**Robot vacuum cleaner that also mops**

**Who and why**
- For people in flats with hard floors, short rugs and pets, who want daily cleaning under beds and sofas.
- Sold online by our own brand, sent by parcel with the battery fitted. Jams, leaks and dead batteries are what come back.

**Volume**
- 300,000 a year.

**Size and mass**
- Passes between chair legs 370 mm apart and under furniture 90 mm off the floor.
- At most 3 kg, empty.

**Cleaning**
- Vacuums and mops in one run, right up to skirting boards.
- Holds at least 300 ml of dirt and 250 ml of water.
- Mops with the same pressure whether the water is full or nearly gone.

**Driving**
- At least 0.25 m/s on hard floor.
- Crosses door sills of 8 mm.
- Notices furniture at a push of 5 N or less, and stops at stairs when driving forward.
- Runs 1.8 hours on a charge at a mean draw of 20 W.

**Dock (existing)**
- 19 V, 1 A, through two sprung contacts that meet the underside 75 mm apart, 41 mm behind the robot's foremost point.
- An infrared beacon guides the robot in.
- A robot stored until flat must wake on the dock.

**Care**
- Dirt, filter, water, wet cloth and the main pick-up come out without tools.
- Other wear parts and the battery need one screwdriver.

**Shipping**
- Survives 800 mm drops in its carton with nothing loose.
- Battery to UN 38.3, and cut off from all drives in transit.

**Maker**
- An appliance firm with presses, machining, plastic and rubber moulding, painting, printing and electronics assembly, and suppliers of castings, extrusions, textiles, springs, motors, cells and bearings.

**Design reasoning**

## What the brief asks of the machine

I allow the full 3 kg plus 0.3 kg of water, about 32 N. On the flat the robot must overcome rolling drag (32 N × 0.05 = 1.6 N), a wet cloth (4 N × 0.5 = 2 N) and about 1 N from the brushes: 4.6 N in all.

The worst drive load is an 8 mm sill. With 70 mm wheels the lever is √(35² − 27²) = 22 mm, so half the weight asks 16 N × 22 mm = 0.35 N m at each wheel.

## Fitting it all under 90 mm

| Choice | Taken | Alternative | Why it loses |
|---|---|---|---|
| Finding the way | gyroscope and wheel counts | laser turret | about 20 mm on a 79 mm body makes 99 mm |
| Water | tank behind the dirt bin, one pull-out unit | tank on the mop plate | 250 ml over a half disc of 160 mm radius is 6.2 mm deep, over 10 mm with two walls; cloth and chassis leave 8 mm |
| Wheels | sprung arms | fixed axles | a ramp on the sill lifts the body 4 mm at x 70; pivoting on the tail at x −135, a fixed wheel hangs 2.5 mm in the air |
| Brush roller's motor | above and ahead, by belt | in line | roller 144, motor 38 and a 4:1 gearhead of about 15 make 197 mm; the wheel wells leave 198, with no room for bearings and tray ends |

The wheels stand on the centre line, so the robot turns on the spot. The battery sits in front and balances the tank. I estimate 2.7 kg dry, with its centre of mass 13 mm ahead of the axle: 2.7 kg × 13 mm = 35 kg mm, against 0.29 kg × 130 mm = 38 kg mm of water. A full tank can therefore tip the robot back. A tail roller, 0.3 mm off the floor, catches it.

## Wheels that follow the floor

A brushed motor drives four spur stages, 12:30, 12:30, 12:36 and 12:40, or 62.5:1. At 5,000 rpm the wheel turns at 80 rpm, which is 0.29 m/s.

- **Steady:** 0.12 N m a wheel gives 2 × 0.12 / 0.035 = 6.9 N, against 4.6 N needed.
- **Sill:** 0.4 N m peak, against 0.35 N m before drag. The driver's current limit sets this peak.
- **Bearings:** a 686 ball bearing beside the wheel, and a plain journal in the gearbox cover.

The gearbox is itself the suspension arm. It swings about the motor's axis, 53.1 mm ahead of the wheel, so the motor leads barely move. Thirty degrees give 26.5 mm of drop. The spring pulls 1.5 + 0.44 × 31.4 = 15 N on a 25 mm horn, or 7.2 N at the tyre. That is less than I expect any wheel to carry, so the body rides on its upper stops and keeps its height.

## Dirt, hair and air

The roller turns at 5,200 × 10/40 = 1,300 rpm. Its 0.04 N m covers 2 N of drag at the 20 mm bristle tips, and the peak is 0.15 N m. Roller, motor and belt sit on a tray hinged in front, which rises 5.9 mm over rugs. A silicone bellows keeps the 56 × 14 mm air way sealed as it moves.

Air passes bin, filter and a short duct to a bought 12 W blower, and leaves through the side. Two side brushes of 77 mm radius, 200 mm apart, reach 8 mm beyond the body's sides. Their 0.03 N m gives 0.4 N at the tips.

## Water and the mop

The tank's clear plan is about 9,900 mm² and 29.5 mm deep, or 290 ml. The bin's 93 × 124 × 30 mm, less a step over the water manifold and plus the space under the lid, makes about 370 ml.

Tub, deck and lid are welded ultrasonically. Gaskets there would be two long leak paths.

A pulsed pump feeds four spouts. The mop plate floats on its hooks, 2 mm up and 1.5 mm down. Two 1.2 N springs and its own weight press with about 4 N, whatever the tank holds.

## Touching furniture, seeing stairs

The bumper slides 4 mm on two slotted tongues. Two sprung arms push it out, and their flags cut optical gates. At full travel each spring gives 2.2 N × 12 mm = 26 N mm. Over the tip's 20 mm lever, and the slope of the wall, that is 1.1 N a side, 2.2 N together.

Infrared pairs behind a dark window see obstacles first, and two receivers find the dock. Three floor sensors look down, in front and beside each wheel. None looks down at the rear, so the controller lets the robot back only over floor it has just crossed, or one body length off the dock, where the manual asks for level floor; else it could fall on someone on the stairs.

## Pieces and processes

At 300,000 a year every plastic shape pays for a mould. Walls are mostly 2 to 3 mm with 0.7° of draft, and inside corners are rounded by about half the wall.

| Pieces | Material | Process |
|---|---|---|
| Chassis, housing, bumper and strip, covers, tray, brush guard, duct, button ring (painted), wheel hubs, roller core, mop plate, manifold | ABS | injection moulding |
| Gearboxes, wheel bridges, dust door | PC-ABS | injection moulding |
| Top panel, button, light pipe, window, bin tub, deck and lid | PC | injection moulding |
| Gears, alternately | acetal, PA6 | injection moulding |
| Pulleys, roller end block, caster fork, bumper arms | acetal | injection moulding |
| Caster and tail rollers, side brush cores | PA6 | injection moulding |
| Filter frame | PP | injection moulding |
| Tyres, side brush hubs | TPE | overmoulding |
| Bellows, filler plug; fan mount | silicone; natural rubber | pressing |
| Gaskets, pads; flap, lip; cloth | foam; EPDM; fabric | die cutting |
| Charging pads | brass, nickel plated | stamping |
| Caster stem | steel | cold heading |
| Springs | stainless and spring steel | coiling |
| Circuit boards | FR-4 | etching, reflow soldering |

The bumper arms are black because their flags must stop infrared. Motors, blower, pump, battery, bearings, belt, filter cartridge, switches, sensors and screws are bought.

## Power and leads

Four cells in series give 14.4 V × 3.2 Ah = 46.1 Wh, or 2.30 h at 20 W. The charger starts a flat robot with 0.25 A. A rocker switch, sunk in the underside, cuts the pack off from all drives.

The rear looms run through combs at the bin's front corners; those of arms, tray and bumper have slack. On the main board, like plugs have like pins, so swapped leads cause no short circuit. The hoses stay in the left rear quarter, between tank valve and manifold.

## Building and servicing

1. Build wheel modules, tray, bumper and bin aside.
2. Fit sensors, pump, manifold and hoses to the chassis, then caster, tray, wheel modules, side brush drives and fan.
3. Add the main board, housing, bumper and bottom cover. The cover's two sleeves hold the bumper's tongues.
4. Finish with battery, roller, guard, side brushes, top panel, bin and mop.

The bin leaves by a finger catch, the filter by two clips, and the cloth peels off. The guard swings open by a tab, and the roller slides 5 mm off its hexagon and drops out. Each side brush has one screw, the battery door two.

## Check against the brief

| Target | Verdict |
|---|---|
| 370 mm gap | met, 337 mm over the bumper strip, 354 mm over the soft side brushes |
| 90 mm high | met, 79 mm |
| 3 kg | estimated 2.7 kg, to be weighed |
| 300 ml dirt, 250 ml water | met, 370 and 290 ml |
| Even mop pressure | by the springs; to be tested |
| One run, with short rugs | roller and cloth work together, but the wet cloth drags over rugs; the plate needs a lift, which isn't in the model yet |
| Jams, leaks | the controller stops a jammed roller or side brush by its current; hair, welds and tank valve to be tested |
| Skirting boards | missed for mopping, as the cloth stops 11 mm short of the sides; brushes reach 8 mm past them, pick-up to be tested. The mop plate must carry the cloth 19 mm further out on each side, as far past the sides as the brushes, on a soft edge that yields to walls and chair legs; its wiping and drag have to be tested |
| 0.25 m/s | met, 0.29 m/s |
| 8 mm sill | open: 0.4 N m against 0.39, as cloth and brushes add 3 N × 27 mm / 2 = 0.04 N m. The driver's 0.5 A limit must go up, which the motor allows with 1.2 A at stall. The tyres need a friction coefficient of at least 22 / 27 = 0.8; torque and grip to be tested, with a softer TPE if they slip |
| 5 N touch | springs take 2.2 N; friction to be tested |
| Stairs | to be tested |
| 1.8 h | met by new cells at their rated capacity, 2.30 h. Cells of 2.6 Ah and the same size cost less and charge sooner, but give 1.87 h when new and miss the target once they lose 4 per cent. At 80 per cent the 3.2 Ah cells still give 14.4 V × 2.56 Ah = 36.9 Wh, or 1.84 h, which is so close that aged cells must be run down at 20 W to confirm it |
| Dock | met: pads 75 mm apart, 41 mm behind the front; homing and waking to be tested |
| Care | met for all that comes out by hand, side brushes and battery; missed for tyres, belt and caster, which mean opening the body. Wheel modules and brush tray must be screwed in from below and the caster must snap in there, for which chassis, wheel bridges and leads have to be laid out anew. The model that follows has neither this change nor the mop's soft edge and lift; all three hold up its release |
| Drops, UN 38.3 | to be tested; the switch cuts the pack off from the drives |
| 300,000 a year | moulded, die-cut and bought parts suit it; cavities, cycle times and assembly stations to be worked out |

Weak spots still to be mended:
- The window bridges openings in the bumper. With both wheels stalled against a wall (2 × 0.4 / 0.035 = 23 N) I estimate 31 MPa, about half of PC's yield stress and too much to bear for long; a higher current limit adds to it. The controller must stop the wheels at a touch, and the window must be thicker than its 1.8 mm.
- The dust door may yield at its hinge pins if forced past its stop. Its barrel needs more plastic round them, or must unclip there.
- The gear pins have only about 1.5 mm of seat at each end. At 0.4 N m the last one bears up to 33 + 11 = 44 N, or 15 MPa if one seat took it all, against about 50 MPa at PC-ABS's yield. Wear has to be tested at the raised limit, and the seats lengthened if they work loose.

design.py (build123d, millimetres) builds the pieces and their assembly, and ends with product, the parts list, where each made piece names the folder of its shop programs. Its other words: bodies: what moves as one, the first standing still; joins: how the copies of a body hold; joints: a tree, each at 0 in the pose drawn; stops: copies that meet at the end of a range; couples: gears, screws, belts and cables; followers: pushed along until they touch; rolls: how it runs on the floor; springs: their two ends; cables: drawn only; order: each copy with the way it comes from, and how far; show: about six seconds of the product at work; along: threaded on before the wire is fixed; bends: pressed aside as the other moves; limbs: a latch, tab or flap that bends as part of its piece; yearly: how many are made in a year; spec: the ratings, loads, sizes and flows of such a product; drives: what moves each axis. Part 1 of 5:

FILE: design.py
"""Slim round vacuuming and mopping robot. x forward, y left, z up; origin on the floor under the centre."""

import math
from functools import cache

from build123d import *


# Mouldings and their screws
DRAFT, PIN_DRAFT = 0.7, 0.55
SHUT_OFF = 3  # draft of the edges along which the halves of a mould shut on each other
VESTIGE = 0.6  # room over the scar of a gate
WALL = 3.0  # chassis floor, housing, top panel, bumper
PARTITION = 2.4  # walls on the chassis, bin and tank
THIN = 2.0  # other mouldings
RIB = 1.4
COVE, THIN_COVE, RIB_COVE = PARTITION / 2, THIN / 2, 0.8  # radii of inside corners: half the wall
PRESS, SEAT_L = 0.04, 3.6  # interference of bearings in their seats, and the length that grips
PILOT, CLEAR, BOSS = 2.3, 3.2, 5.8  # for ST2.9 tapping screws
SMALL_PILOT, SMALL_CLEAR, SMALL_BOSS = 1.7, 2.4, 4.4  # for ST2.2 tapping screws
STIFF_PILOT = 1.9  # the same in PC-ABS
SUNK_HEAD, SMALL_SUNK_HEAD = 5.5, 3.8  # ISO 7050 countersunk heads
RETURN_RAMP = 50  # of the snaps that a user opens, from the way they are pulled
DIRECTOR = 0.4  # height of the 90 degree ridge that melts down in an ultrasonic weld
SIDES = (1, -1)  # left, right

# Levels
COVER_Z = 10  # ground clearance
FLOOR_Z = COVER_Z + THIN
FLOOR_TOP = FLOOR_Z + WALL
SKIRT_Z = 13
HEIGHT = 79
CREST_Z = HEIGHT - THIN
PLATEAU_Z = HEIGHT - WALL  # under the top panel
CEILING = PLATEAU_Z - WALL
DISH_Z = 71
DECK_Z = DISH_Z - WALL - 0.3  # the bumper's lip slides over this
TOWER_Z = 58  # where chassis and housing meet

# Outside
RIM_R = 166.5
CREST_R, DISH_R, LIP_R, PLATEAU_R = 161, 152, 140, 134
BODY_X, BUMPER_X = -10, -3  # the gap between body and bumper
NOSE_X, NOSE_R = -5, 158  # centre and radius of the chassis and deck inside the bumper
PANEL_HALF, PANEL_FULL, PANEL_EDGE, PANEL_ROUND = 143.5, 2.4, 4, 1.5  # superellipse: half width, exponent, depth and radius of its edge
PANEL_PEGS = [(x, y) for y in (-40, 40) for x in (90, -90)]  # the first locates the panel, the second keeps it from turning
PEG_D, PEG_PLAY, PEG_ROOM = 3, 0.3, 2  # the room takes up what the two mouldings shrink differently
SPRUE_X, SPRUE_D = -20, 6  # the stub of the housing's sprue stays on, under the panel
BUTTON_X, BUTTON_HALF, RING_HALF, BUTTON_FULL = 62, 17.3, 24, 2.5
WELL_Z, BUTTON_Z, BUTTON_FLANGE = 74.9, 75.5, 1.2  # floor of the well, underside and thickness of the flange
RING_GATE_X = RING_HALF + 1.5 - VESTIGE
BUTTON_TRAVEL, BUTTON_PLAY = 0.3, 0.3  # the switch's stroke, and the room over the flange
LIGHT_X, LIGHT_D = 114, 2.4
LIGHT_COLLAR_Z = PLATEAU_Z - 1.4
SLOT_X, SLOT_Z, SLOT_H = (-96, -41), 54, 14
TEXTURE_ANGLES, TEXTURE_Z, TEXTURE_PITCH, TEXTURE_DEPTH = (95.5, 125.5), (17, 62), 6, 0.3
BAY_X, BAY_Z = -100, 62.5  # the opening for bin and tank
WINDOW_ANGLE, WINDOW_Z, WINDOW_T = 85, (20, 57), 1.8
WINDOW_HOOK_Y, WINDOW_HOOK_H = (70, 112), 6
BEACON_ANGLE, EYE_ANGLES = 5, (15, 36, 57)  # infrared openings behind the window
HOUSING_SCREWS = [(x, s * y) for x, y in ((80, 91), (-42, 145), (-87, 71)) for s in SIDES]

# Bumper mechanism
BUMPER_TRAVEL, TONGUE_PLAY = 4, 1.3
STRIP_Z, STRIP_T, STRIP_R = FLOOR_Z + 0.2, 3, NOSE_R + 5  # 5 clear of the chassis all round, so that the bumper can yaw
TONGUE_X, TONGUE_Y, TONGUE_W, SLEEVE_D = 128, 56, 17.5, 6.4  # the arms pivot on the same bosses
LEVER_Z, LEVER_H, LEVER_TIP, LEVER_TIP_R, LEVER_SWING = 27.5, 6, 26, 1.9, 13
LEVER_SPRING_Y, LEVER_SPRING_X, LEVER_SPRING_D, LEVER_SPRING_WIRE, LEVER_SPRING_FREE = 44, (129, 141.5), 5, 0.4, 18
FLAG_Y, GATE_X = 36, 132.5
EYE_BOARD_Z, EYE_BOARD_R, EYE_BOARD_W, EYE_BOARD_ANGLE = 40, 162.5, (13.5, 9), 60  # widths in the middle and at the ends
EYE_POSTS = [(x, s * y) for x, y in ((148, 56), (108, 116)) for s in SIDES]

# Drive wheels
TRACK, TYRE_D, TYRE_W, HUB_D, LUGS = 226, 70, 19, 58, 24
AXLE_Z = TYRE_D / 2
PINION_TEETH, GEAR_SHIFT, BACKLASH = 12, 0.3, 0.1
STAGES = [(0.5, 30), (0.6, 30), (0.6, 36), (0.6, 40)]  # module and teeth of each wheel, 62.5:1 in all; spur first stage
GEAR_X = [-sum(m * (PINION_TEETH + z) / 2 for m, z in STAGES[:k + 1]) for k in range(len(STAGES))]  # from the motor's axis
PIVOT_X = -GEAR_X[-1]
DROP_ANGLE = 30
CASE_Y, CASE_R, CASE_H, CASE_TAIL = TRACK / 2 + 10.5, 15, 14, -58
GEAR_Z, GEAR_SPLIT, GEAR_BACK = (2.7, 13.4), 7.2, 7.9
PIN_D, PIN_SEAT, PIN_Z, PIN_L = 2, 1.98, 1, 14  # the pins are shut in by blind holes
PIN_PLAY, PIN_SLOT = 0.05, 2.35  # in the cover, across and along the line of the gears
THRUST_D, GEAR_GATE_R, GEAR_GATE_D = 3.4, 2.75, 1.2  # the gears run on these bosses, and their gates lie outside them
CASE_SCREWS = [(11.4, 0), (-16, 11.4), (-16, -11.4), (-69.4, 0)]
SLEEVE_L, JOURNAL_D, TRUNNION_D = 22, 27.4, 8
MOTOR_D, MOTOR_L, MOTOR_SCREW = 24.4, 30.8, 8.5  # 370 can
SHAFT_D, SHAFT_FLATS, SHAFT_END, WHEEL_BEARING_Z = 6, 4.6, -13, -3.5  # 686 bearing
WELL_Y = (CASE_Y - SLEEVE_L - 0.2 - PARTITION / 2, CASE_Y + CASE_H + THIN + 1.3 + PARTITION / 2)  # the walls that carry the arm
BRIDGE_X, BRIDGE_Z = -38.5, AXLE_Z + CASE_R + 0.5
BRIDGE_TOP = BRIDGE_Z + THIN
BRIDGE_SCREWS = [(-29, 133), (74, 112), (33, 96.4)]
HORN_W, HORN_T, HORN_R, SPRING_Y, SPRING_POST_X, SPRING_PIN_D = 10, 3, 25, 133.5, -18, 4.4
WHEEL_SPRING_D, WHEEL_SPRING_WIRE, WHEEL_SPRING_FREE = 7, 0.8, 44  # free length inside the hooks
LIFT_SWITCH = (29.3, 143.2)

# Roller deck
ROLLER_X, ROLLER_Z, ROLLER_R, ROLLER_Y, ROLLER_CORE_D, ROLLER_TWIST = 38, 20, 20, (-70.6, 73.5), 19, 60
ROLLER_SLIDE, DRIVE_HEX_L = 5, 4.5  # with the guard off, the roller slides off its hexagon and drops out
TRAY_Z, TRAY_R, TRAY_Y, TRAY_HOOPS = 5.5, 23.8, (-74, 84), (-57.5, -38, -13, 13, 38, 57.5)
TRAY_PIVOT_X, TRAY_PIVOT_Z, TRAY_ARM_Y, TRAY_PIN_D, TRAY_LIFT = 80, 28, 63.6, 4.4, 8
THROAT_X, THROAT_HALF, THROAT_Z, THROAT_WALL = 10.5, 28, (27, 41), 1.5
THROAT_MID = sum(THROAT_Z) / 2
BULKHEAD_X, BULKHEAD_Z = -0.7, 49  # the chassis wall that holds the rear end of the bellows
BELLOWS_T, BELLOWS_FOLD, BELLOWS_GRIP = 1.25, 4.2, 0.2  # wall measured across the duct, depth of a fold, stretch at the ends
CUFF_STUD_X, CUFF_STUD_Y = (THROAT_X, THROAT_X + RIB), (-22, 0, 22)  # the bellows is buttoned on these, over and under the spigot
CUFF_STUD_W, CUFF_STUD_HEAD, CUFF_STUD_H = 3, 6, 2.5  # widths of stem and head, height over all
GUARD_T, LATCH_Y, LATCH_Z, MOUTH_X, MOUTH_Y = 2, 50, 20, (22, 54), (-70.5, 74)
TOE_X, TOE_Z, TOE_REACH = ROLLER_X + TRAY_R + 0.5, 7.9, 1.5  # tip of the tongues that the guard swings about
BELT_PITCH, BELT_W, BELT_TEETH, PULLEY_TEETH, BELT_SPAN, BELT_ANGLE = 2, 4, 65, (10, 40), 38.83, 58  # GT2
BELT_TAKE_UP = 0.4  # the motor slides so far each way to tension the belt
ROLLER_MOTOR_X = ROLLER_X + BELT_SPAN * math.cos(math.radians(BELT_ANGLE))
ROLLER_MOTOR_Z = ROLLER_Z + BELT_SPAN * math.sin(math.radians(BELT_ANGLE))
ROLLER_MOTOR_D, ROLLER_MOTOR_L, ROLLER_MOTOR_SCREW, ROLLER_MOTOR_SEAT = 27.7, 37.8, 8, 1.7  # 385 can
BELT_COVER_H, BELT_COVER_SCREWS, DRIVE_HEX = 10.5, [(22, 10), (54, 10), (48.6, 37)], 12
PULLEY_BUSH = (17, 14, 3)  # outside, bore, length
TRAY_OPENING, REST_X, REST_Y = (7.3, 66, -87, 86), 5.5, 69.5

# Side brushes
BRUSH_X, BRUSH_Y, BRUSH_R, BRUSH_ARM_R, BRUSH_HUB_D = 98, 100, 77, 30, 26
BRUSH_POSE = (35, -70)  # left, right
BRUSH_GAP = 16  # the hub's hole in the bottom cover is open to the edge
BRUSH_HEX, BRUSH_WEB_Z, BRUSH_CORE_D, BRUSH_FLANGE_Z = 6, 7.7, 11, (5.1, 6.6)
BRUSH_MOTOR, BRUSH_LUGS, BRUSH_LUG_Z = (108, 80), [(124, 74), (88.5, 83.5), (90, 115)], 22

# Caster, tail roller, battery, pads, floor sensors and covers
CASTER_X, CASTER_TRAIL, CASTER_D, CASTER_W, CASTER_WELL_D, CASTER_ROOF, CASTER_TOP = 127, 5, 20, 13, 32.8, 27, 39
TAIL_X, TAIL_D, TAIL_Z, TAIL_RAMP = -135, 12, 6.3, 13  # 0.3 off the floor until a full tank sits the robot on it
BATTERY, POCKET, POCKET_Z = (38, 75, 38), (68.2, 107.6, -22, 58), 52
PACK_PLUG, PACK_PLUG_SIZE, PLUG_BAY_Z = (97, -31), (10, 6), 34
DOOR, DOOR_SCREWS = (66, 108, -42, 71), [(78, -33), (97, 65)]
SKID_Y, SKID_Z = 19, 4
PAD_X, PAD_Y, PAD_L, PAD_W, PAD_T, PAD_TAB = 127, 37.5, 20, 20, 0.5, 12
FLOOR_SENSORS = [(149.3, 0, 90), (24, 149.5, 180), (24, -149.5, 180)]  # x, y, direction of the ear
SENSOR_L, SENSOR_W, SENSOR_EAR, SENSOR_EAR_Z = 16, 6, 12, 20
COVER_X, COVER_SCREWS = -6, [(x, s * y) for x, y in ((20, 93), (76, 128), (-1, 150.5)) for s in SIDES]

# Boards
BOARD_T, BOARD_Z = 1.6, 58
BOARD_OUTLINE = [(80, -62), (128, -62), (142, -42), (142, 42), (128, 62), (80, 62)]
BOARD_SCREWS = [(96, -48), (136, -23), (136, 23), (96, 48)]
KEY_BOARD_TOP, KEY_BOARD, KEY_SCREW_Y, TACT_H = 68, (24, 46), 18.5, 4.3

# Combs for the looms
COMB_X, COMB_Z = 2, 55
COMB_SLOTS = {"fan": (-77, 2.6), "switch": (72, 1.7), "pump": (77, 1.7), "speaker": (82, 1.7), "reed": (87, 1.7)}  # y and width

# Fan
FAN_X, FAN_Y, FAN_D, FAN_Z, FAN_CAN_D, FAN_INLET = -68, -99, 56, (17, 44.2), 34, 24
SCROLL_Z = 27
DUCT_Z, DUCT_H, DUCT_W, DUCT_X, DUCT_SCREWS = 47, 14.5, 40, -97.2, [(-44, -75), (-86, -125.7)]
GASKET_T, LID_SEAL_T, LID_SEAL_GAP = 4, 2, 1.5  # soft foam, squeezed by 25 to 30 per cent

# Bin and tank
BIN_Z, BIN_DECK_Z, BIN_TOP = FLOOR_TOP + 0.1, 47, 62
LID_Z = BIN_DECK_Z + PARTITION
BIN_R, TANK_X, TANK_HALF = 165.6, BAY_X - 0.5, 130.5
BIN_X, BIN_HALF = -4.5, 64.6
TUB_SPRUE_Y, TUB_SPRUE_D = 18, 6  # its scar runs in a groove of the chassis
BIN_OVERTRAVEL = 0.3  # it goes in so much further to latch, and the gaskets push it back on its catch
FILTER, FILTER_Z = (-85, -48, -53, 53), (44, 55.5)
FILLER, FILLER_D, FILLER_WELL, BIN_MAGNET = (-130, 54), 12, (22, 44), (-51, 57.4)
CATCH_X, CATCH_HALF, CATCH_Z, GRIP_X, GRIP_HALF, GRIP_LIP = -122, 14, 41, -150, 11.4, 3
HINGE_X, HINGE_Z, HINGE_PIN_L, SEAT_Z, SEAT_W = -97, BIN_TOP - PARTITION, 10, 56.5, 4  # the dust door and its seat
DOOR_LATCH_Y, DOOR_LATCH_W, DOOR_LATCH_T, DOOR_LEDGE, DOOR_BARB = 48, 10, 1.3, 1.1, 0.8

# Water, mop and fittings of the left rear corner
WATER_Y, WATER_Z, COUPLING_X, PUMP_X, PUMP_EAR, HOSE_D, HOSE_BORE, NIPPLE_D = 86, FLOOR_TOP + 6.6, -93, -62, 11, 4, 2.5, 2.8
COUPLING_D, COUPLING_PLAY, COUPLING_CHEEK_Z = 8, 0.05, WATER_Z - 0.2  # its body lies between two cheeks of the chassis
MANIFOLD_X, MANIFOLD_Y, MANIFOLD_H, MANIFOLD_INLET, MANIFOLD_SCREWS = -15, (-63, 79), 4, 75, (-72, 84)
SPOUTS = [(-59, 1.1), (-10, 1), (10, 1), (59, 1.1)]  # y and bore; a pump stroke raises 0.5 kPa across them, and a dry one opens at 0.3
CLOTH_T, MOP_Z, MOP_R, MOP_X, MOP_STEP, MOP_CATCH_Z = 4, 4, 160, -8, (-42, 95), 19.5
MOP_HOOKS = [(x, s * y) for x, y in ((-30, 73), (-93, 110)) for s in SIDES]  # ahead of and behind the plate's centre of mass
MOP_RISE, MOP_DROP = 2, 1.5  # the plate floats so far on its hooks
MOP_SPRINGS, MOP_SPRING_Z = [(-76, s * 55) for s in SIDES], (MOP_Z + PARTITION, FLOOR_Z + 1.5)
MOP_SPRING_D, MOP_SPRING_WIRE, MOP_SPRING_FREE = 6, 0.4, 11  # 1.2 N each; with its weight the cloth presses with 4 N
SPEAKER, SPEAKER_Z = (-66, 117), 21
ROCKER, REED = (-22, 151), (-42, 71.5)
ROCKER_Z, ROCKER_WELL_L, ROCKER_PANEL = FLOOR_Z + 4, 19, 1.8  # the switch is sunk in a well, out of the way of sills

# Loudspeaker, rocker switch and lift switch as sold
SPEAKER_D = 28  # outside diameter
SPEAKER_H = 5  # depth over all
SPEAKER_RIM = 2  # width of the gasket on the rim
SPEAKER_RIM_H = 0.6  # gasket thickness
SPEAKER_TRAY = 2.6  # basket depth, rim to floor
SPEAKER_FLOOR = 22  # diameter of the basket's floor
SPEAKER_CUP = 13.5  # magnet cup diameter
SPEAKER_VENT = 2.2  # vents in the floor
ROCKER_L = 15  # rim length, in front of the panel
ROCKER_W = 10.5  # rim width
ROCKER_RIM = 1.5  # rim thickness
ROCKER_CUT_L = 13.5  # cut-out length
ROCKER_CUT_W = 8.5  # cut-out width
ROCKER_PANEL_MIN = 0.8  # thinnest panel
ROCKER_PANEL_MAX = 2  # thickest panel
ROCKER_DEPTH = 10.5  # body depth behind the panel's front, without the tabs
ROCKER_TILT = 11  # tilt of the rocker to either side
ROCKER_TAB_W = 2.8  # width of the push-on tabs
ROCKER_TAB_L = 6  # length of the tabs
ROCKER_TABS = [[0, 0], [5, 0]]  # tabs' places, x and y
LIFT_HX = -5.4  # lever's hinge along x
LIFT_HY = 5.3  # lever's hinge above the mounting holes
LIFT_REACH = 10.8  # lever's length from its hinge
LIFT_LIFT = 12.5  # lever's slope at rest
LIFT_WIDE = 3.2  # lever width
LIFT_L = 12.8  # case length
LIFT_H = 6.5  # case height
LIFT_T = 5.8  # case thickness
LIFT_BELOW = 1.5  # mounting holes above the case's foot
LIFT_PITCH = 6.5  # between the mounting holes
LIFT_HOLE = 2  # mounting hole
LIFT_PX = -1.5  # plunger from the middle, along x
LIFT_PD = 1.6  # plunger diameter
LIFT_TX = [-5.08, 0, 5.08]  # terminals along x
LIFT_TERM_W = 1.2  # terminal width
LIFT_TERM_L = 3.5  # terminal length
LIFT_TERM_T = 0.5  # terminal thickness


# ---------------------------------------------------------------- features that mouldings share

def lean(height, draft=DRAFT):
    return abs(height) * math.tan(math.radians(draft))


def polar(radius, angle):
    return radius * math.cos(math.radians(angle)), radius * math.sin(math.radians(angle))


def rect(x0, x1, y0, y1, radius=0):
    (x0, x1), (y0, y1) = sorted((x0, x1)), sorted((y0, y1))
    return [(x0, y0, radius), (x1, y0, radius), (x1, y1, radius), (x0, y1, radius)]


def slot(length, width):
    """A slot along x, about the origin."""
    return rect(-length / 2, length / 2, -width / 2, width / 2, width / 2 - 0.05)


def hexagon(flats):
    return [polar(flats / math.sqrt(3), 60 * k) for k in range(6)]


def flipped(corners, side):
    return [(x, side * y, *rest) for x, y, *rest in corners]


def outline(corners, z=0, grow=0):
    """A closed wire through corners (x, y) or (x, y, radius), moved outward by grow."""
    spots = [Vector(c[0], c[1], z) for c in corners]
    hand = math.copysign(1, sum(a.cross(b).Z for a, b in zip(spots, spots[1:] + spots[:1])))
    runs = []
    for k, spot in enumerate(spots):
        a, b = (spot - spots[k - 1]).normalized(), (spots[(k + 1) % len(spots)] - spot).normalized()
        spot += (a + b).cross(Vector(0, 0, hand)) * (grow / (1 + a.dot(b)))
        radius = corners[k][2] if len(corners[k]) > 2 else 0
        if radius:
            radius = max(radius + grow * math.copysign(1, hand * a.cross(b).Z), 0.2)
            half = math.radians(a.get_angle(b)) / 2
            leg = radius * math.tan(half)
            runs.append([spot - a * leg, spot + (b - a).normalized() * radius * (1 / math.cos(half) - 1), spot + b * leg])
        else:
            runs.append([spot])
    edges = []
    for run, after in zip(runs, runs[1:] + runs[:1]):
        if len(run) == 3:
            edges.append(Edge.make_three_point_arc(*run))
        edges.append(Edge.make_line(run[-1], after[0]))
    return Wire(edges)


def block(corners, z0, z1, draft=DRAFT, grow=0):
    """The outline at z0, drawn to z1; it narrows on the way, or widens with a negative draft."""
    if not draft:
        return Solid.extrude(Face(outline(corners, z0, grow)), (0, 0, z1 - z0))
    return Solid.make_loft([outline(corners, z0, grow), outline(corners, z1, grow - lean(z1 - z0, draft))], ruled=True)


def cone(x, y, d, z0, z1, draft=DRAFT):
    """A round feature of diameter d at z0, drawn to z1 like a block."""
    base = Plane((x, y, z0), x_dir=(1, 0, 0), z_dir=(0, 0, z1 - z0))
    if not draft:
        return Solid.make_cylinder(d / 2, abs(z1 - z0), base)
    return Solid.make_cone(d / 2, d / 2 - lean(z1 - z0, draft), abs(z1 - z0), base)


def strip_plan(a, b, t):
    a, b = Vector(*a), Vector(*b)
    across = (b - a).normalized().cross(Vector(0, 0, t / 2))
    return [(p.X, p.Y) for p in (a + across, b + across, b - across, a - across)]


def rib(a, b, t, z0, z1, draft=DRAFT):
    return block(strip_plan(a, b, t), z0, z1, draft)


def upstand(a, b, t, z0, z1):
    """A wall that rises from z0, and whose root is to be rounded."""
    return Solid.extrude_taper(Face(outline(strip_plan(a, b, t), z0)), (0, 0, z1 - z0), DRAFT)


def turned(profile, x=0, y=0, grow=0):
    """A profile of (radius, z) corners, revolved about the upright through x, y."""
    return Pos(x, y) * Solid.revolve(Plane.XZ * Face(outline(profile, 0, grow)), 360, Axis.Z)


def along_y(corners, y0, y1, grow=0):
    """A section of (x, z) corners, drawn straight from y0 to y1."""
    return Solid.extrude(Plane.XZ.offset(-y0) * Face(outline(corners, 0, grow)), (0, y1 - y0, 0))


def rod(start, way, d, length):
    return Solid.make_cylinder(d / 2, length, Plane(start, z_dir=way))


def level_edges(part, z):
    """The edges of the flat faces at height z."""
    return [edge for face in part.faces().filter_by(Plane.XY) if abs(face.center().Z - z) < 0.01 for edge in face.edges()]


def roots(part, z, way=1):
    """The edges along which walls, ribs and bosses rise from the height z toward way."""
    rising = {edge for face in part.faces() if (face.center().Z - z) * way > 0.01 for edge in face.edges()}
    return [edge for edge in level_edges(part, z) if edge in rising]


def rounded(solid, z, radius):
    """The solid with the edges at height z rounded; taken from a moulding, it leaves a round inside corner."""
    return solid.fillet(radius, level_edges(solid, z))


def rounded_below(solid, z, radius):
    """The same for all edges but those of its open face at height z."""
    return solid.fillet(radius, solid.edges() - level_edges(solid, z))


def footed(features, z, radius, way=1):
    """Features that rise from the height z, with rounded roots on a wide plate; the caller trims it to the floor they stand on."""
    body = block(rect(-200, 200, -200, 200), z, z - way, 0) + features
    return body.fillet(radius, roots(body, z, way))


def sector(a0, a1, z0, z1, x=0, draft=DRAFT):
    """A drafted wedge between two angles less than 180 degrees apart."""
    rays = [polar(r, a) for r, a in ((60, a0), (400, a0), (400, (a0 + a1) / 2), (400, a1), (60, a1))]
    return block([(x + u, v) for u, v in rays], z0, z1, draft)


def lead_in(x, y, d, z, way, size=0.4):
    """A 45 degree mouth for a hole of diameter d that runs from z toward way."""
    return cone(x, y, d + 2 * size, z, z + way * (size + 0.1), 45)


def pilot(x, y, z0, z1, d=PILOT):
    """A cored hole for a tapping screw that enters at z0."""
    return cone(x, y, d, z0, z1, PIN_DRAFT) + lead_in(x, y, d, z0, math.copysign(1, z1 - z0), 0.3)


def countersunk(x, y, z0, z1, head=SUNK_HEAD, d=CLEAR):
    way = math.copysign(1, z1 - z0)
    return cone(x, y, d, z0, z1, 0) + cone(x, y, head, z0, z0 + way * ((head - d) / 2 + 0.1), 45)


def snap_hook(x, y, angle, foot, catch, gap, barb, width=8, thick=1.6):
    """An upright hook whose barb points along angle, and the window in the floor that the barb is moulded through: (hook, window).

    The barb's return ramp lies on an edge at the height catch, a gap away from the arm, and lets go when it is pulled.
    """
    slope, spot = 1 / math.tan(math.radians(RETURN_RAMP)), Pos(x, y) * Rot(0, 0, angle)
    tip = catch + (barb - gap) * slope
    under_barb = along_y([(-1, foot - 4), (3, foot - 4), (3, tip), (barb, tip), (-1, tip - (barb + 1) * slope)], -width, width)
    taper = block(rect(-5, barb + 0.6 + lean(tip - foot, SHUT_OFF), -width / 2, width / 2), foot - 3, tip + 3, SHUT_OFF, lean(3, SHUT_OFF))
    window = block(rect(0, 5, -width, width), tip + 1, foot - 3, -DRAFT) & under_barb & taper
    profile = [(-thick, foot), (0.3 - thick, tip + 2.4), (-0.3, tip + 2.4), (barb, tip + 0.3), (barb, foot)]
    arm = along_y(profile, -width, width) & taper
    return spot * (arm - window), spot * window


def director(plan, z, way, grow):
    """The ridge for an ultrasonic weld, on a rim at height z; it follows plan(z0, z1, draft, grow). It is drawn as moulded, and melts down in the weld."""
    tip, half = z + way * DIRECTOR, DIRECTOR + 0.05
    return plan(z, tip, 45, grow + half) - plan(z, tip, -45, grow - half)


def cross_director(x, half, z, way):
    """The same along a cross wall."""
    return rib((x, -half), (x, half), 2 * DIRECTOR + 0.1, z, z + way * DIRECTOR, 45)


def bearing_seat(x, y, d, floor, mouth):
    """A straight band that grips the outer ring, behind a drafted lead-in."""
    band = floor + math.copysign(SEAT_L, mouth - floor)
    return cone(x, y, d - PRESS, floor, band, 0) + cone(x, y, d - PRESS, band, mouth, -10)


def squircle(half, full, z):
    """A superellipse of that half width and exponent."""
    reach = lambda a: half / (abs(math.cos(math.radians(a))) ** full + abs(math.sin(math.radians(a))) ** full) ** (1 / full)
    return Wire([Edge.make_spline([Vector(*polar(reach(a), a), z) for a in range(0, 360, 15)], periodic=True)])


def squircles(full, *rows):
    """A solid through rounded squares, each (half width, z)."""
    return Solid.make_loft([squircle(half, full, z) for half, z in rows], ruled=True)


def place(x, y, z, way=(0, 0, 1), x_dir=(1, 0, 0)):
    return Location(Plane((x, y, z), x_dir=x_dir, z_dir=way))


def swung(x, z, pivot, angle):
    """Where x, z comes to lie after turning about the y axis through pivot."""
    point = Vector(x - pivot[0], 0, z - pivot[1]).rotate(Axis.Y, angle)
    return pivot[0] + point.X, pivot[1] + point.Z


UP, DOWN, AHEAD, BACK, LEFT, RIGHT = (0, 0, 1), (0, 0, -1), (1, 0, 0), (-1, 0, 0), (0, 1, 0), (0, -1, 0)
CUT, KEEP = Mode.SUBTRACT, Mode.INTERSECT


def throat(x0, x1, draft, grow=0):
    """The section of the dirt's way from roller to bin, drawn from x0 to x1 like a block."""
    return place(0, 0, 0, AHEAD, LEFT) * block(rect(-THROAT_HALF, THROAT_HALF, *THROAT_Z, 2), x0, x1, draft, grow)


# ---------------------------------------------------------------- housing, top panel, button

def rim_r(z):
    return RIM_R - lean(z - SKIRT_Z) * math.copysign(1, z - SKIRT_Z)


@cache
def skin(depth=0):
    """The round body with crest, dish and plateau, that far under its surface."""
    profile = [(-depth, -5), (rim_r(-5), -5), (rim_r(CREST_Z), CREST_Z, 2.8), (CREST_R, CREST_Z, 3), (DISH_R, DISH_Z, 20),
               (PLATEAU_R + 0.2, DISH_Z, 0.8), (PLATEAU_R, PLATEAU_Z, 2.8), (-depth, PLATEAU_Z)]
    return turned(profile, grow=-depth)


def ahead_of_body():
    return block(rect(BODY_X, 200, -200, 200), DECK_Z, 0, -DRAFT)


def bay_opening():
    return block(rect(-200, BAY_X, -200, 200), BAY_Z, 0, -DRAFT)


def side_slot(side):
    """The exhaust slot with its pointed ends."""
    (x0, x1), half = SLOT_X, SLOT_H / 2
    corners = [(x0 - 1, SLOT_Z, 4), (x0 + 4, SLOT_Z - half, 4), (x1 - 6, SLOT_Z - half, 5), (x1 + 1.5, SLOT_Z, 4), (x1 - 6, SLOT_Z + half, 5), (x0 + 4, SLOT_Z + half, 4)]
    return along_y(corners, side * 120, side * 170)


def diamonds(side):
    """The dimples of one side skirt, in staggered rows that leave the slot's edge plain."""
    step, dimples = math.degrees(TEXTURE_PITCH / RIM_R), []
    pyramid = Solid.make_loft([outline([polar(TEXTURE_PITCH * 0.48, 90 * k) for k in range(4)], TEXTURE_DEPTH * 1.15), Vertex(0, 0, 0)], ruled=True)
    for row in range(int((TEXTURE_Z[1] - TEXTURE_Z[0]) * 2 / TEXTURE_PITCH) + 1):
        z = TEXTURE_Z[0] + row * TEXTURE_PITCH / 2
        for k in range(int((TEXTURE_ANGLES[1] - TEXTURE_ANGLES[0]) / step) + 1 - row % 2):
            x, y = polar(rim_r(z) - TEXTURE_DEPTH, side * (TEXTURE_ANGLES[0] + (k + row % 2 / 2) * step))
            if x < SLOT_X[1] + 4 and z > SLOT_Z - SLOT_H / 2 - 3.5:
                continue
            dimples.append(Plane((x, y, z), x_dir=UP, z_dir=(x, y, 0)) * pyramid)
    return dimples


def make_upper_housing():
    deck_under = DECK_Z - WALL
    stop_x, stop_z = swung(ROLLER_X, ROLLER_Z, (TRAY_PIVOT_X, TRAY_PIVOT_Z), TRAY_LIFT)
    nose = cone(NOSE_X, 0, 2 * NOSE_R, deck_under, 90, DRAFT)
    with BuildPart() as housing:
        add(skin())
        add(skin(WALL), mode=CUT)
        plateau = cone(0, 0, 2 * (PLATEAU_R - WALL) + 0.8, deck_under, 90, 3)
        add(skin(WALL / 2) & block(rect(BODY_X - WALL, BODY_X + 1, -200, 200), deck_under, 90, -DRAFT) - plateau)  # closes the rim's ends
        add([block(rect(-200, 200, -200, 200), -10, SKIRT_Z, 0), bay_opening(), ahead_of_body()], mode=CUT)
        # in front the rim gives way to the bumper, whose lip lies on a lower deck
        add(block(rect(BODY_X, 200, -200, 200), DECK_Z, 90, -DRAFT) - cone(0, 0, 2 * PLATEAU_R + 1, DECK_Z, 90, 3), mode=CUT)
        add((nose - plateau) & block(rect(BODY_X - 1, 200, -200, 200), deck_under, DECK_Z, 0))
        add((nose - plateau) & cone(0, 0, 2 * PLATEAU_R + 1, DECK_Z, DISH_Z + 1, 3) & block(rect(BODY_X - 1, 200, -200, 200), DECK_Z, 90, 0))
        add([cone(x - BUMPER_TRAVEL, y, 8, deck_under, DECK_Z, 0) for x, y in EYE_POSTS], mode=CUT)  # room for the bumper's bosses
        # ribs, rails that hold the bin down, and the tray's upper stop
        add([rib((x, -half), (x, half), RIB, CEILING, CEILING - 3.5) for x, half in ((-105, 81), (-60, 118), (-15, 98), (25, 98), (100, 87))])
        add([rib((-132.5, s * 20), (45, s * 20), RIB, CEILING, CEILING - 3.5) for s in SIDES])
        add([rib((-122, s * 52), (BIN_X - 4, s * 52), RIB + 0.2, CEILING, BAY_Z) for s in SIDES])
        add(rib((stop_x - 7, 50), (stop_x + 7, 50), 1.8, CEILING, stop_z + TRAY_R))
        # well for the button, seat for the light pipe, holes for the panel's pegs
        add(Pos(BUTTON_X, 0) * squircles(BUTTON_FULL, (RING_HALF + 3.2, WELL_Z - WALL), (RING_HALF + 4.2, CEILING + 0.5)))
        add(Pos(BUTTON_X, 0) * squircles(BUTTON_FULL, (RING_HALF + 1.7, WELL_Z), (RING_HALF + 1.9, CREST_Z + 1)), mode=CUT)
        add([cone(BUTTON_X, 0, 22, 70, 80, 0), cone(LIGHT_X, 0, 3.8, 70, 80, 0), cone(LIGHT_X, 0, 6 + 2 * VESTIGE, LIGHT_COLLAR_Z - 0.1, 80, 0)], mode=CUT)
        close, free = PEG_D + PEG_PLAY, PEG_D + PEG_ROOM
        add([cone(*peg, d, 70, 80, 0) + lead_in(*peg, d, PLATEAU_Z, -1) for peg, d in zip(PANEL_PEGS, (close, None, free, free)) if d], mode=CUT)
        add(Pos(*PANEL_PEGS[1]) * (block(slot(free, close), 70, 80, 0) + block(slot(free, close), PLATEAU_Z, PLATEAU_Z - 0.5, 45, 0.4)), mode=CUT)
        add(cone(SPRUE_X, 0, SPRUE_D, PLATEAU_Z, CREST_Z, 2))
        add([block(rect(-11, 11, s * (TRACK / 2 - 13), s * (TRACK / 2 + 13), 2), CEILING, CEILING + 0.8) for s in SIDES], mode=CUT)  # room over the mudguards
        # screw bosses
        for x, y in HOUSING_SCREWS:
            roof = CEILING if math.hypot(x, y) < PLATEAU_R else DISH_Z - WALL + 0.6
            add(cone(x, y, BOSS, TOWER_Z - 0.8, roof + 1.2, -DRAFT))
            add(pilot(x, y, TOWER_Z - 0.8, roof), mode=CUT)
        add([cone(BUTTON_X, s * KEY_SCREW_Y, SMALL_BOSS, KEY_BOARD_TOP, WELL_Z - 1, -DRAFT) for s in SIDES])
        add([pilot(BUTTON_X, s * KEY_SCREW_Y, KEY_BOARD_TOP, WELL_Z - 1.3, SMALL_PILOT) for s in SIDES], mode=CUT)
        # side skirts
        add([side_slot(s) for s in SIDES], mode=CUT)
        add([dimple for s in SIDES for dimple in diamonds(s)], mode=CUT)
    return housing.part


def make_top_panel():
    edge_z = HEIGHT - PANEL_EDGE
    with BuildPart() as panel:
        add(squircles(PANEL_FULL, (PANEL_HALF, edge_z), (PANEL_HALF - 0.05, HEIGHT - PANEL_ROUND)))
        quarter = [polar(PANEL_ROUND, a) for a in (0, 30, 60, 90)]
        add(Solid.make_loft([squircle(PANEL_HALF - 0.05 - PANEL_ROUND + u, PANEL_FULL, HEIGHT - PANEL_ROUND + v) for u, v in quarter]))
        add(squircles(PANEL_FULL, (PANEL_HALF - THIN + 0.2, edge_z - 1), (PANEL_HALF - THIN, PLATEAU_Z)), mode=CUT)
        add(Pos(BUTTON_X, 0) * squircles(BUTTON_FULL, (RING_HALF + 0.1, edge_z), (RING_HALF + 0.2, HEIGHT + 1)), mode=CUT)
        add(cone(SPRUE_X, 0, SPRUE_D + 1.5, CREST_Z + VESTIGE, PLATEAU_Z, -60), mode=CUT)
        with Locations((LIGHT_X, 0, HEIGHT)):
            Hole(LIGHT_D / 2 + 0.1)
        with BuildSketch(Plane.XY.offset(PLATEAU_Z)):
            with Locations(*PANEL_PEGS):
                Circle(PEG_D / 2)
        extrude(amount=-THIN)
    return panel.part


def make_button_ring():
    """A dished bezel; its flange lies under the panel, and its inner edge over the button's flange."""
    bore = BUTTON_HALF + 0.3
    with BuildPart() as ring:
        add(squircles(BUTTON_FULL, (RING_HALF + 1.5, WELL_Z), (RING_HALF + 1.5, PLATEAU_Z)))
        add(block(rect(RING_GATE_X, 30, -20, 20), WELL_Z, PLATEAU_Z, 0), mode=CUT)  # flat for the scar of the gate
        add(squircles(BUTTON_FULL, (RING_HALF, PLATEAU_Z - 0.5), (RING_HALF - 0.1, HEIGHT + 0.1)))
        add(squircles(BUTTON_FULL, (bore + 3.5, WELL_Z - 1), (bore + 3.3, BUTTON_Z + BUTTON_FLANGE + BUTTON_PLAY)), mode=CUT)
        add(squircles(BUTTON_FULL, (bore, WELL_Z), (bore, HEIGHT - 0.8), (RING_HALF - 0.5, HEIGHT + 0.2)), mode=CUT)
    return ring.part


def make_button():
    """It stands on the switch, with its flange free both ways."""
    foot, top = BUTTON_Z, HEIGHT - 0.2
    with BuildPart() as button:
        add(squircles(BUTTON_FULL, (BUTTON_HALF + 1.5, foot), (BUTTON_HALF + 1.5, foot + BUTTON_FLANGE)))
        add(squircles(BUTTON_FULL, (BUTTON_HALF, foot + 0.5), (BUTTON_HALF - 0.1, top - 0.4), (BUTTON_HALF - 0.6, top)))
        add(squircles(BUTTON_FULL, (BUTTON_HALF - 1.5, foot - 1), (BUTTON_HALF - 1.7, top - 1.6)), mode=CUT)
        add(cone(0, 0, 2.6, top - 1.6, KEY_BOARD_TOP + TACT_H))  # presses the switch
    return button.part


def make_light_pipe():
    foot = BOARD_Z + BOARD_T + 2.5
    with BuildPart() as pipe:
        with BuildSketch(Plane.XZ):
            Polygon((0, foot), (1.5, foot), (1.75, LIGHT_COLLAR_Z), (3, LIGHT_COLLAR_Z), (3, PLATEAU_Z), (LIGHT_D / 2, PLATEAU_Z), (LIGHT_D / 2, HEIGHT), (0, HEIGHT), align=None)
        revolve(axis=Axis.Z)
    return pipe.part


# ---------------------------------------------------------------- bumper

BUMPER_Z = STRIP_Z + STRIP_T


def bumper_notches():
    """Openings behind the window, all open downward: for the infrared eyes and for the window's hooks."""
    top = WINDOW_Z[1] - 1
    eyes = [Rot(0, 0, s * a) * block(rect(155, 170, -6, 6), top - 4, 0, -SHUT_OFF) for a in (BEACON_ANGLE, *EYE_ANGLES) for s in SIDES]
    return eyes + [block(rect(window_catch(y) - 1, window_catch(y) + 16, s * (y - 3.5), s * y), top + 0.2, 0, -SHUT_OFF) for y in WINDOW_HOOK_Y for s in SIDES]


def window_catch(y):
    """The x of the rib's edge that a hook of the window catches behind."""
    return math.sqrt((rim_r(WINDOW_Z[1]) - WALL) ** 2 - y ** 2) - 4


def bumper_parting():
    """The mould parts on this cone, which runs slantwise through the wall's two ends."""
    return cone(0, 0, 2 * (rim_r(BUMPER_Z) - 0.6), BUMPER_Z, CREST_Z, SHUT_OFF)


def make_bumper():
    with BuildPart() as bumper:
        add(skin())
        add(skin(WALL), mode=CUT)
        add(cone(0, 0, 2 * LIP_R, 60, 90, 0), mode=CUT)
        add(block(rect(BUMPER_X, 200, -200, 200), BUMPER_Z, 90), mode=KEEP)
        add(bumper_parting() & block(rect(BODY_X, BUMPER_X + lean(DISH_Z - BUMPER_Z), -200, 200), DISH_Z, 0, -DRAFT) - cone(0, 0, 2 * CREST_R, 0, 90, 0), mode=CUT)  # inside it the ends draw downward
        # ribs for the window's hooks, and bosses that the sensor board hangs from
        top = EYE_BOARD_Z + BOARD_T
        inside = [block(rect(window_catch(y), window_catch(y) + 8, s * (y - 0.3), s * (y + 1.5)), WINDOW_Z[1] - 5, 80, -DRAFT) for y in WINDOW_HOOK_Y for s in SIDES]
        for x, y in EYE_POSTS:
            face = rim_r(top) - WALL + 0.05
            half = [(math.hypot(x, y), 0.6), (face, 0.6, COVE), (face, 2.5), (RIM_R, 2.5)]  # a rib that flares into the wall
            inside += [cone(x, y, SMALL_BOSS, top, 80, -DRAFT), Rot(0, 0, math.degrees(math.atan2(y, x))) * block(flipped(half, -1) + half[::-1], top, 80, -DRAFT)]
        add([feature & skin(WALL / 3) for feature in inside])
        add(bumper_notches() + [pilot(x, y, top, top + 6.5, SMALL_PILOT) for x, y in EYE_POSTS], mode=CUT)
    return bumper.part


def band(z0, z1, thickness):
    """A ring that lies on the bumper's wall."""
    return turned([(rim_r(z0) + 0.05, z0), (rim_r(z0) + thickness, z0), (rim_r(z1 - 0.5) + thickness, z1 - 0.5), (rim_r(z1) + thickness - 0.5, z1), (rim_r(z1) + 0.05, z1)])


def window_hook(y, side):
    """An arm that passes through the wall, and a barb that springs behind a rib."""
    top = WINDOW_Z[1] - 1
    outer, inner = math.sqrt(rim_r(top) ** 2 - y ** 2), window_catch(y) - 0.3
    corners = [(outer + 1, y - 0.1), (inner, y - 0.1), (inner, y + 0.6), (inner - 2, y - 0.2), (inner - 2, y - 1.2), (outer + 1.6, y - 1.2)]
    return block(flipped(corners, side), top - WINDOW_HOOK_H / 2, top, 0)


def make_bumper_window():
    """Its hooks locate it, and it is bonded to the wall from end to end."""
    bevel, rise = [(-1, RIM_R + 0.6), (-1, RIM_R + 4), (5, RIM_R + 4), (0, RIM_R + 0.6)], WINDOW_Z[1] + 1 - WINDOW_Z[0]
    end = lambda s: Solid.extrude(Face(outline(flipped(bevel, s), WINDOW_Z[0])), (lean(rise, SHUT_OFF), -s * lean(rise), rise))
    with BuildPart() as window:
        add(band(*WINDOW_Z, WINDOW_T))
        add(sector(-WINDOW_ANGLE, WINDOW_ANGLE, *WINDOW_Z, draft=SHUT_OFF), mode=KEEP)  # its ends lean
        add([Rot(0, 0, s * (WINDOW_ANGLE - 90)) * end(s) for s in SIDES], mode=CUT)  # the ends slip past chair legs
        add([window_hook(y, s) for y in WINDOW_HOOK_Y for s in SIDES])
    return window.part


def make_bumper_strip():
    """The black foot of the bumper, with its slotted tongues."""
    outer = RIM_R + WINDOW_T
    with BuildPart() as strip:
        with BuildSketch(Plane.XZ):
            Polygon((NOSE_R - 1, STRIP_Z), (outer - 0.8, STRIP_Z), (outer + 0.1, STRIP_Z + 1), (outer, WINDOW_Z[0]), (RIM_R + 0.05, WINDOW_Z[0]),
                    (RIM_R - 0.05, BUMPER_Z), (NOSE_R - 1, BUMPER_Z), align=None)
        revolve(axis=Axis.Z)
        add(block(rect(BUMPER_X, 200, -200, 200), STRIP_Z, 30), mode=KEEP)
        add(cone(NOSE_X, 0, 2 * STRIP_R, STRIP_Z, BUMPER_Z, 0), mode=CUT)
        add(block(rect(-20, polar(RIM_R, WINDOW_ANGLE)[0] - 5, -200, 200), BUMPER_Z + 1, 30, -30), mode=CUT)  # it runs out lower at its ends
        with BuildSketch(Plane.XY.offset(STRIP_Z)):
            with Locations(*[(TONGUE_X + 20, s * TONGUE_Y) for s in SIDES]):
                SlotOverall(56, TONGUE_W)
            Circle(STRIP_R - 2, mode=KEEP)
            with Locations(*[(TONGUE_X + BUMPER_TRAVEL / 2, s * TONGUE_Y) for s in SIDES]):
                SlotOverall(SLEEVE_D + BUMPER_TRAVEL + 0.1, SLEEVE_D + 0.4, mode=CUT)
        extrude(amount=STRIP_T)
        add(block(rect(RIM_R - 1, RIM_R + VESTIGE, -5, 5), BUMPER_Z, WINDOW_Z[0], -DRAFT), mode=CUT)  # room for the scar of the bumper's gate
        add([cone(x, y, 4.6, STRIP_Z, BUMPER_Z, 0) for x, y in EYE_POSTS], mode=CUT)  # a driver reaches the board's screws through these
    return strip.part


LEVER_MID = LEVER_Z + LEVER_H / 2
LEVER_TIP_X = math.sqrt((rim_r(LEVER_MID) - WALL - LEVER_TIP_R) ** 2 - (TONGUE_Y + LEVER_TIP) ** 2) - TONGUE_X


def bumper_arm(side):
    """A sprung lever: its tip lies on the bumper, and its flag cuts an optical gate."""
    tip, flag, seat = (LEVER_TIP_X, side * LEVER_TIP), side * (FLAG_Y - TONGUE_Y), side * (LEVER_SPRING_Y - TONGUE_Y)
    with BuildPart() as arm:
        for z in (LEVER_Z, LEVER_Z + LEVER_H):
            add([cone(0, 0, 10, LEVER_MID, z), cone(*tip, 2 * LEVER_TIP_R, LEVER_MID, z), rib((0, 0), tip, 2.6, LEVER_MID, z), rib((0, 0), (0, flag), 2, LEVER_MID, z)])
        add([rib((-2, flag), (2, flag), 1.8, LEVER_MID, z) for z in (LEVER_Z, BOARD_Z - 3.5)])
        add(rod((0, seat, LEVER_MID), AHEAD, 3.6, 3.5))
        add(cone(0, 0, BOSS + 0.3, 0, 60, 0), mode=CUT)
        add(lead_in(0, 0, BOSS + 0.3, LEVER_Z, 1), mode=CUT)
    return arm.part


def make_left_bumper_arm():
    return bumper_arm(1)


def make_right_bumper_arm():
    return bumper_arm(-1)


def coil(outer, wire, length):
    with BuildPart() as spring:
        with BuildSketch():
            Circle(outer / 2)
            Circle(outer / 2 - wire, mode=CUT)
        extrude(amount=length)
    return spring.part


def make_bumper_spring():
    return coil(LEVER_SPRING_D, LEVER_SPRING_WIRE, LEVER_SPRING_X[1] - LEVER_SPRING_X[0])


# ---------------------------------------------------------------- chassis and the covers under it

def tower(x, y, top, hole=PILOT):
    """A tall boss, cored from below: (body, hollow)."""
    return cone(x, y, BOSS + 2.6, FLOOR_TOP, top), cone(x, y, 4.6, FLOOR_Z, top - 10) + pilot(x, y, top, top - 10, hole)


def screw_well(x, y):
    """A hollow post whose top takes the head of a housing screw and pilots the boss: (body, hollow)."""
    seat = TOWER_Z - 0.8
    return cone(x, y, 10.6, FLOOR_TOP, TOWER_Z), cone(x, y, 7.2, FLOOR_Z, seat - THIN) + [cone(x, y, CLEAR, seat - THIN, seat, 0), cone(x, y, BOSS + 0.3, seat, TOWER_Z, -20)]


def boss(x, y, top, d=BOSS, hole=PILOT):
    """A short boss for a screw from above: (body, hollow)."""
    return cone(x, y, d + 2 * lean(top - FLOOR_TOP), FLOOR_TOP, top), pilot(x, y, top, FLOOR_Z + 0.9, hole)


def boss_from_below(x, y):
    return cone(x, y, BOSS, FLOOR_TOP, FLOOR_TOP + 7), pilot(x, y, FLOOR_Z, FLOOR_TOP + 7)


def battery_room(grow=0):
    return block(rect(*POCKET, 2), FLOOR_Z, POCKET_Z + grow, DRAFT, grow)


def tongue_tunnel(side, grow=0):
    return block(rect(TONGUE_X - 13, 170, side * (TONGUE_Y - TONGUE_W / 2 - TONGUE_PLAY), side * (TONGUE_Y + TONGUE_W / 2 + TONGUE_PLAY), 2), FLOOR_Z, BUMPER_Z + 0.2 + grow, SHUT_OFF, grow + lean(STRIP_T, SHUT_OFF))


def sensor_ear(x, y, angle):
    return x + polar(SENSOR_EAR, angle)[0], y + polar(SENSOR_EAR, angle)[1]


def sensor_window(x, y, grow=0.2):
    """A notch that is open at the edge."""
    if y:
        return block(rect(x - SENSOR_L / 2, x + SENSOR_L / 2, y - math.copysign(SENSOR_W / 2, y), math.copysign(170, y), 1), 0, FLOOR_TOP, 0, grow)
    return block(rect(x - SENSOR_W / 2, 170, -SENSOR_L / 2, SENSOR_L / 2, 1), 0, FLOOR_TOP, 0, grow)

def wheel_opening(side, z0, z1):
    inner, outer = WELL_Y[0] + PARTITION / 2 + 0.4, WELL_Y[1] - PARTITION / 2 - 0.4
    corners = [(-35, inner, 2), (43.5, inner, 2), (43.5, CASE_Y - 1, 0), (48.5, CASE_Y - 1, 1), (48.5, outer, 2), (-22, outer, 2), (-22, CASE_Y + 1, 0), (-35, CASE_Y + 1, 2)]
    return block(flipped(corners, side), z0, z1, 0)


def ring_wall(x, outer, top):
    return cone(x, 0, 2 * outer, FLOOR_TOP, top) - cone(x, 0, 2 * (outer - PARTITION), FLOOR_TOP, top, -DRAFT)


def pad_slot(side):
    return block(rect(PAD_X - PAD_L / 2 - 3.2, PAD_X - PAD_L / 2 + 0.8, side * (PAD_Y - 4), side * (PAD_Y + 4)), FLOOR_Z, FLOOR_TOP, 0)


PUMP_SCREWS = [(PUMP_X, WATER_Y - PUMP_EAR), (PUMP_X, WATER_Y + PUMP_EAR), (COUPLING_X, WATER_Y + 9)]
SPEAKER_SCREWS = [(SPEAKER[0] + s * (SPEAKER_D / 2 + 4.3), SPEAKER[1]) for s in SIDES]
SPEAKER_CLAMP_Z = SPEAKER_Z + SPEAKER_RIM_H + 0.5
KEEPER_X, KEEPER_Y, KEEPER_Z = TRAY_PIVOT_X, TRAY_ARM_Y + 9.3, TRAY_PIVOT_Z + TRAY_PIN_D / 2 + 0.3
BAY_WALL_X, BAY_WALL_Y = TANK_X + BIN_OVERTRAVEL + PARTITION / 2, BIN_HALF + 0.4 + PARTITION / 2
FORK_CHEEK, AXLE_HOLE = CASTER_W / 2 + 0.5, 2.97  # for the caster and the tail roller


def finger_way(top=FLOOR_TOP):
    """Lets a fingertip in behind the guard's tab."""
    return block(rect(BULKHEAD_X + 2.2, TRAY_OPENING[0] + 4, -15, 15, 2), 0, top, 0)


def plug_bay(grow=0):
    """Beside the pack, behind the door; the pack's socket sits in its roof."""
    return block(rect(POCKET[0] + 19, POCKET[1] - 1, POCKET[2] - 17, POCKET[2] + 3, 2), FLOOR_Z, PLUG_BAY_Z + grow, DRAFT, grow)


def pack_plug_plan():
    return rect(-PACK_PLUG_SIZE[0] / 2, PACK_PLUG_SIZE[0] / 2, -PACK_PLUG_SIZE[1] / 2, PACK_PLUG_SIZE[1] / 2)


def bellows_seat(length=4):
    return throat(BULKHEAD_X + 2, BULKHEAD_X + 2 - length, -DRAFT, THROAT_WALL + BELLOWS_T - 2 * BELLOWS_GRIP)


def rocker_well():
    """It lies between the wheel well and the outer wall, and the main switch snaps into its roof: (body, hollow)."""
    rear, front = ROCKER[0] - ROCKER_WELL_L / 2, ROCKER[0] + ROCKER_WELL_L / 2
    inner, outer, roof = WELL_Y[1] + THIN, RIM_R - WALL - 1 - PARTITION, ROCKER_Z + ROCKER_PANEL
    plan = [(x, inner, THIN) for x in (rear, front)] + [(x, math.sqrt(outer ** 2 - x ** 2), THIN) for x in (front, rear)]
    cut_out = block(rect(-ROCKER_CUT_L / 2, ROCKER_CUT_L / 2, -ROCKER_CUT_W / 2, ROCKER_CUT_W / 2), ROCKER_Z, roof, 0)
    return block(plan, FLOOR_TOP, roof, DRAFT, THIN), block(plan, FLOOR_Z, ROCKER_Z) + Pos(*ROCKER) * cut_out


def coupling_cheek(side):
    """Keeps the coupling from turning about its one screw, so that its nozzle meets the tank's valve."""
    y = WATER_Y + side * (COUPLING_D / 2 + COUPLING_PLAY + PARTITION / 2 - lean(COUPLING_CHEEK_Z - FLOOR_TOP))
    return wall((BAY_WALL_X, y), (COUPLING_X + COUPLING_D / 2, y), COUPLING_CHEEK_Z)


def tail_cheek(side):
    """Its front edge is a ramp for sills."""
    profile = [(TAIL_X - 6, FLOOR_Z), (TAIL_X - 4, TAIL_Z - 3.6, 2), (TAIL_X + 3, TAIL_Z - 3.6, 2), (TAIL_X + TAIL_RAMP, FLOOR_Z)]
    return along_y(profile, -20, 20) & block(rect(TAIL_X - 20, TAIL_X + 20, side * FORK_CHEEK, side * (FORK_CHEEK + 3)), FLOOR_Z, 0)


def tail_pin(length=22):
    return rod((TAIL_X, -FORK_CHEEK - 4, TAIL_Z), LEFT, AXLE_HOLE, length)


def wall(a, b, top, side=1, t=PARTITION):
    return upstand(*flipped([a, b], side), t, FLOOR_TOP, top)


def coved(walls, *corners):
    """Walls joined, with their upright inside corners at these x, y rounded."""
    body = walls[0] + walls[1:]
    return body.fillet(COVE, [body.edges().sort_by_distance((x, y, FLOOR_TOP + 8))[0] for x, y in corners])


def flank_posts(side):
    """For the screws of the housing and of a wheel bridge; some lean on the walls."""
    return [tower(x, side * y, BRIDGE_Z) for x, y in BRIDGE_SCREWS] + [screw_well(x, y) for x, y in HOUSING_SCREWS if y * side > 0]


def floor_posts():
    """The bosses that stand free on the floor."""
    posts = [tower(x, y, DUCT_Z) for x, y in DUCT_SCREWS] + [tower(x, y, BOARD_Z, SMALL_PILOT) for x, y in BOARD_SCREWS[:3]]
    posts += [boss_from_below(x, y) for x, y in COVER_SCREWS + DOOR_SCREWS] + [boss(x, y, WATER_Z) for x, y in PUMP_SCREWS] + [boss(x, y, SPEAKER_CLAMP_Z) for x, y in SPEAKER_SCREWS]
    posts += [boss(*sensor_ear(*sensor), SENSOR_EAR_Z, SMALL_BOSS, SMALL_PILOT) for sensor in FLOOR_SENSORS] + [boss(*REED, SENSOR_EAR_Z, SMALL_BOSS, SMALL_PILOT)]
    posts += [boss(MANIFOLD_X, y, FLOOR_TOP + MANIFOLD_H, SMALL_BOSS, SMALL_PILOT) for y in MANIFOLD_SCREWS]
    return posts + [boss(x, s * y, top) for x, y, top in [*[(*lug, BRUSH_LUG_Z) for lug in BRUSH_LUGS], (KEEPER_X, KEEPER_Y, KEEPER_Z)] for s in SIDES]


def flank_walls():
    """The left side's outer walls, its wheel well with the seats for the bridge, and its walls of the bin's bay, with a gap for the manifold."""
    (inner, outer), half = WELL_Y, PARTITION / 2
    front, rear = ring_wall(NOSE_X, NOSE_R - 0.3, 26), ring_wall(0, RIM_R - WALL - 1, BAY_Z)
    arcs = [(front, 7, 12.5, NOSE_X), (front, 20.5, 37, NOSE_X), (front, 51, 62, NOSE_X), (rear, 94.5, 127.2, 0)]
    seats = [block(rect(x, 90, y - 2, y + 2), AXLE_Z, 60, -DRAFT) for x, y in ((PIVOT_X - 16.7, inner), (PIVOT_X - 7.2, outer))]
    well = [wall((-38.3, inner), (70.9, inner), BRIDGE_Z) - seats, wall((-37.2, inner), (-37.2, 126), BRIDGE_Z, 1, 2.2), wall((69.9, inner), (69.9, 124), 26, 1, 2)]
    bay = [wall((BAY_WALL_X, BAY_WALL_Y - half), (BAY_WALL_X, 119), TOWER_Z), wall((BAY_WALL_X, BAY_WALL_Y), (MANIFOLD_X - 8, BAY_WALL_Y), TOWER_Z - 1)]
    return [*[ring & sector(a0, a1, FLOOR_TOP, 70, x) for ring, a0, a1, x in arcs], coved(well, (-36, inner + half)), wall((-24, outer), (59.5, outer), BRIDGE_Z) - seats,
            coved(bay, (BAY_WALL_X + half, BAY_WALL_Y + half)), *[body for body, _ in flank_posts(1)]]


def bulkhead():
    """With the front ends of the bay's walls, and the two combs that hold the looms."""
    walls = [wall((BULKHEAD_X, -BAY_WALL_Y), (BULKHEAD_X, BAY_WALL_Y), BULKHEAD_Z, 1, 2.8)]
    for s in SIDES:
        walls += [wall((MANIFOLD_X + 6, BAY_WALL_Y), (COMB_X + 1.35, BAY_WALL_Y), TOWER_Z - 1, s), wall((COMB_X, BAY_WALL_Y), (COMB_X, 91), COMB_Z + 4.5, s, 2.7)]
    return coved(walls, *[(x, s * (BAY_WALL_Y + k * PARTITION / 2)) for x, k in ((BULKHEAD_X - 1.4, -1), (COMB_X - 1.35, 1)) for s in SIDES])
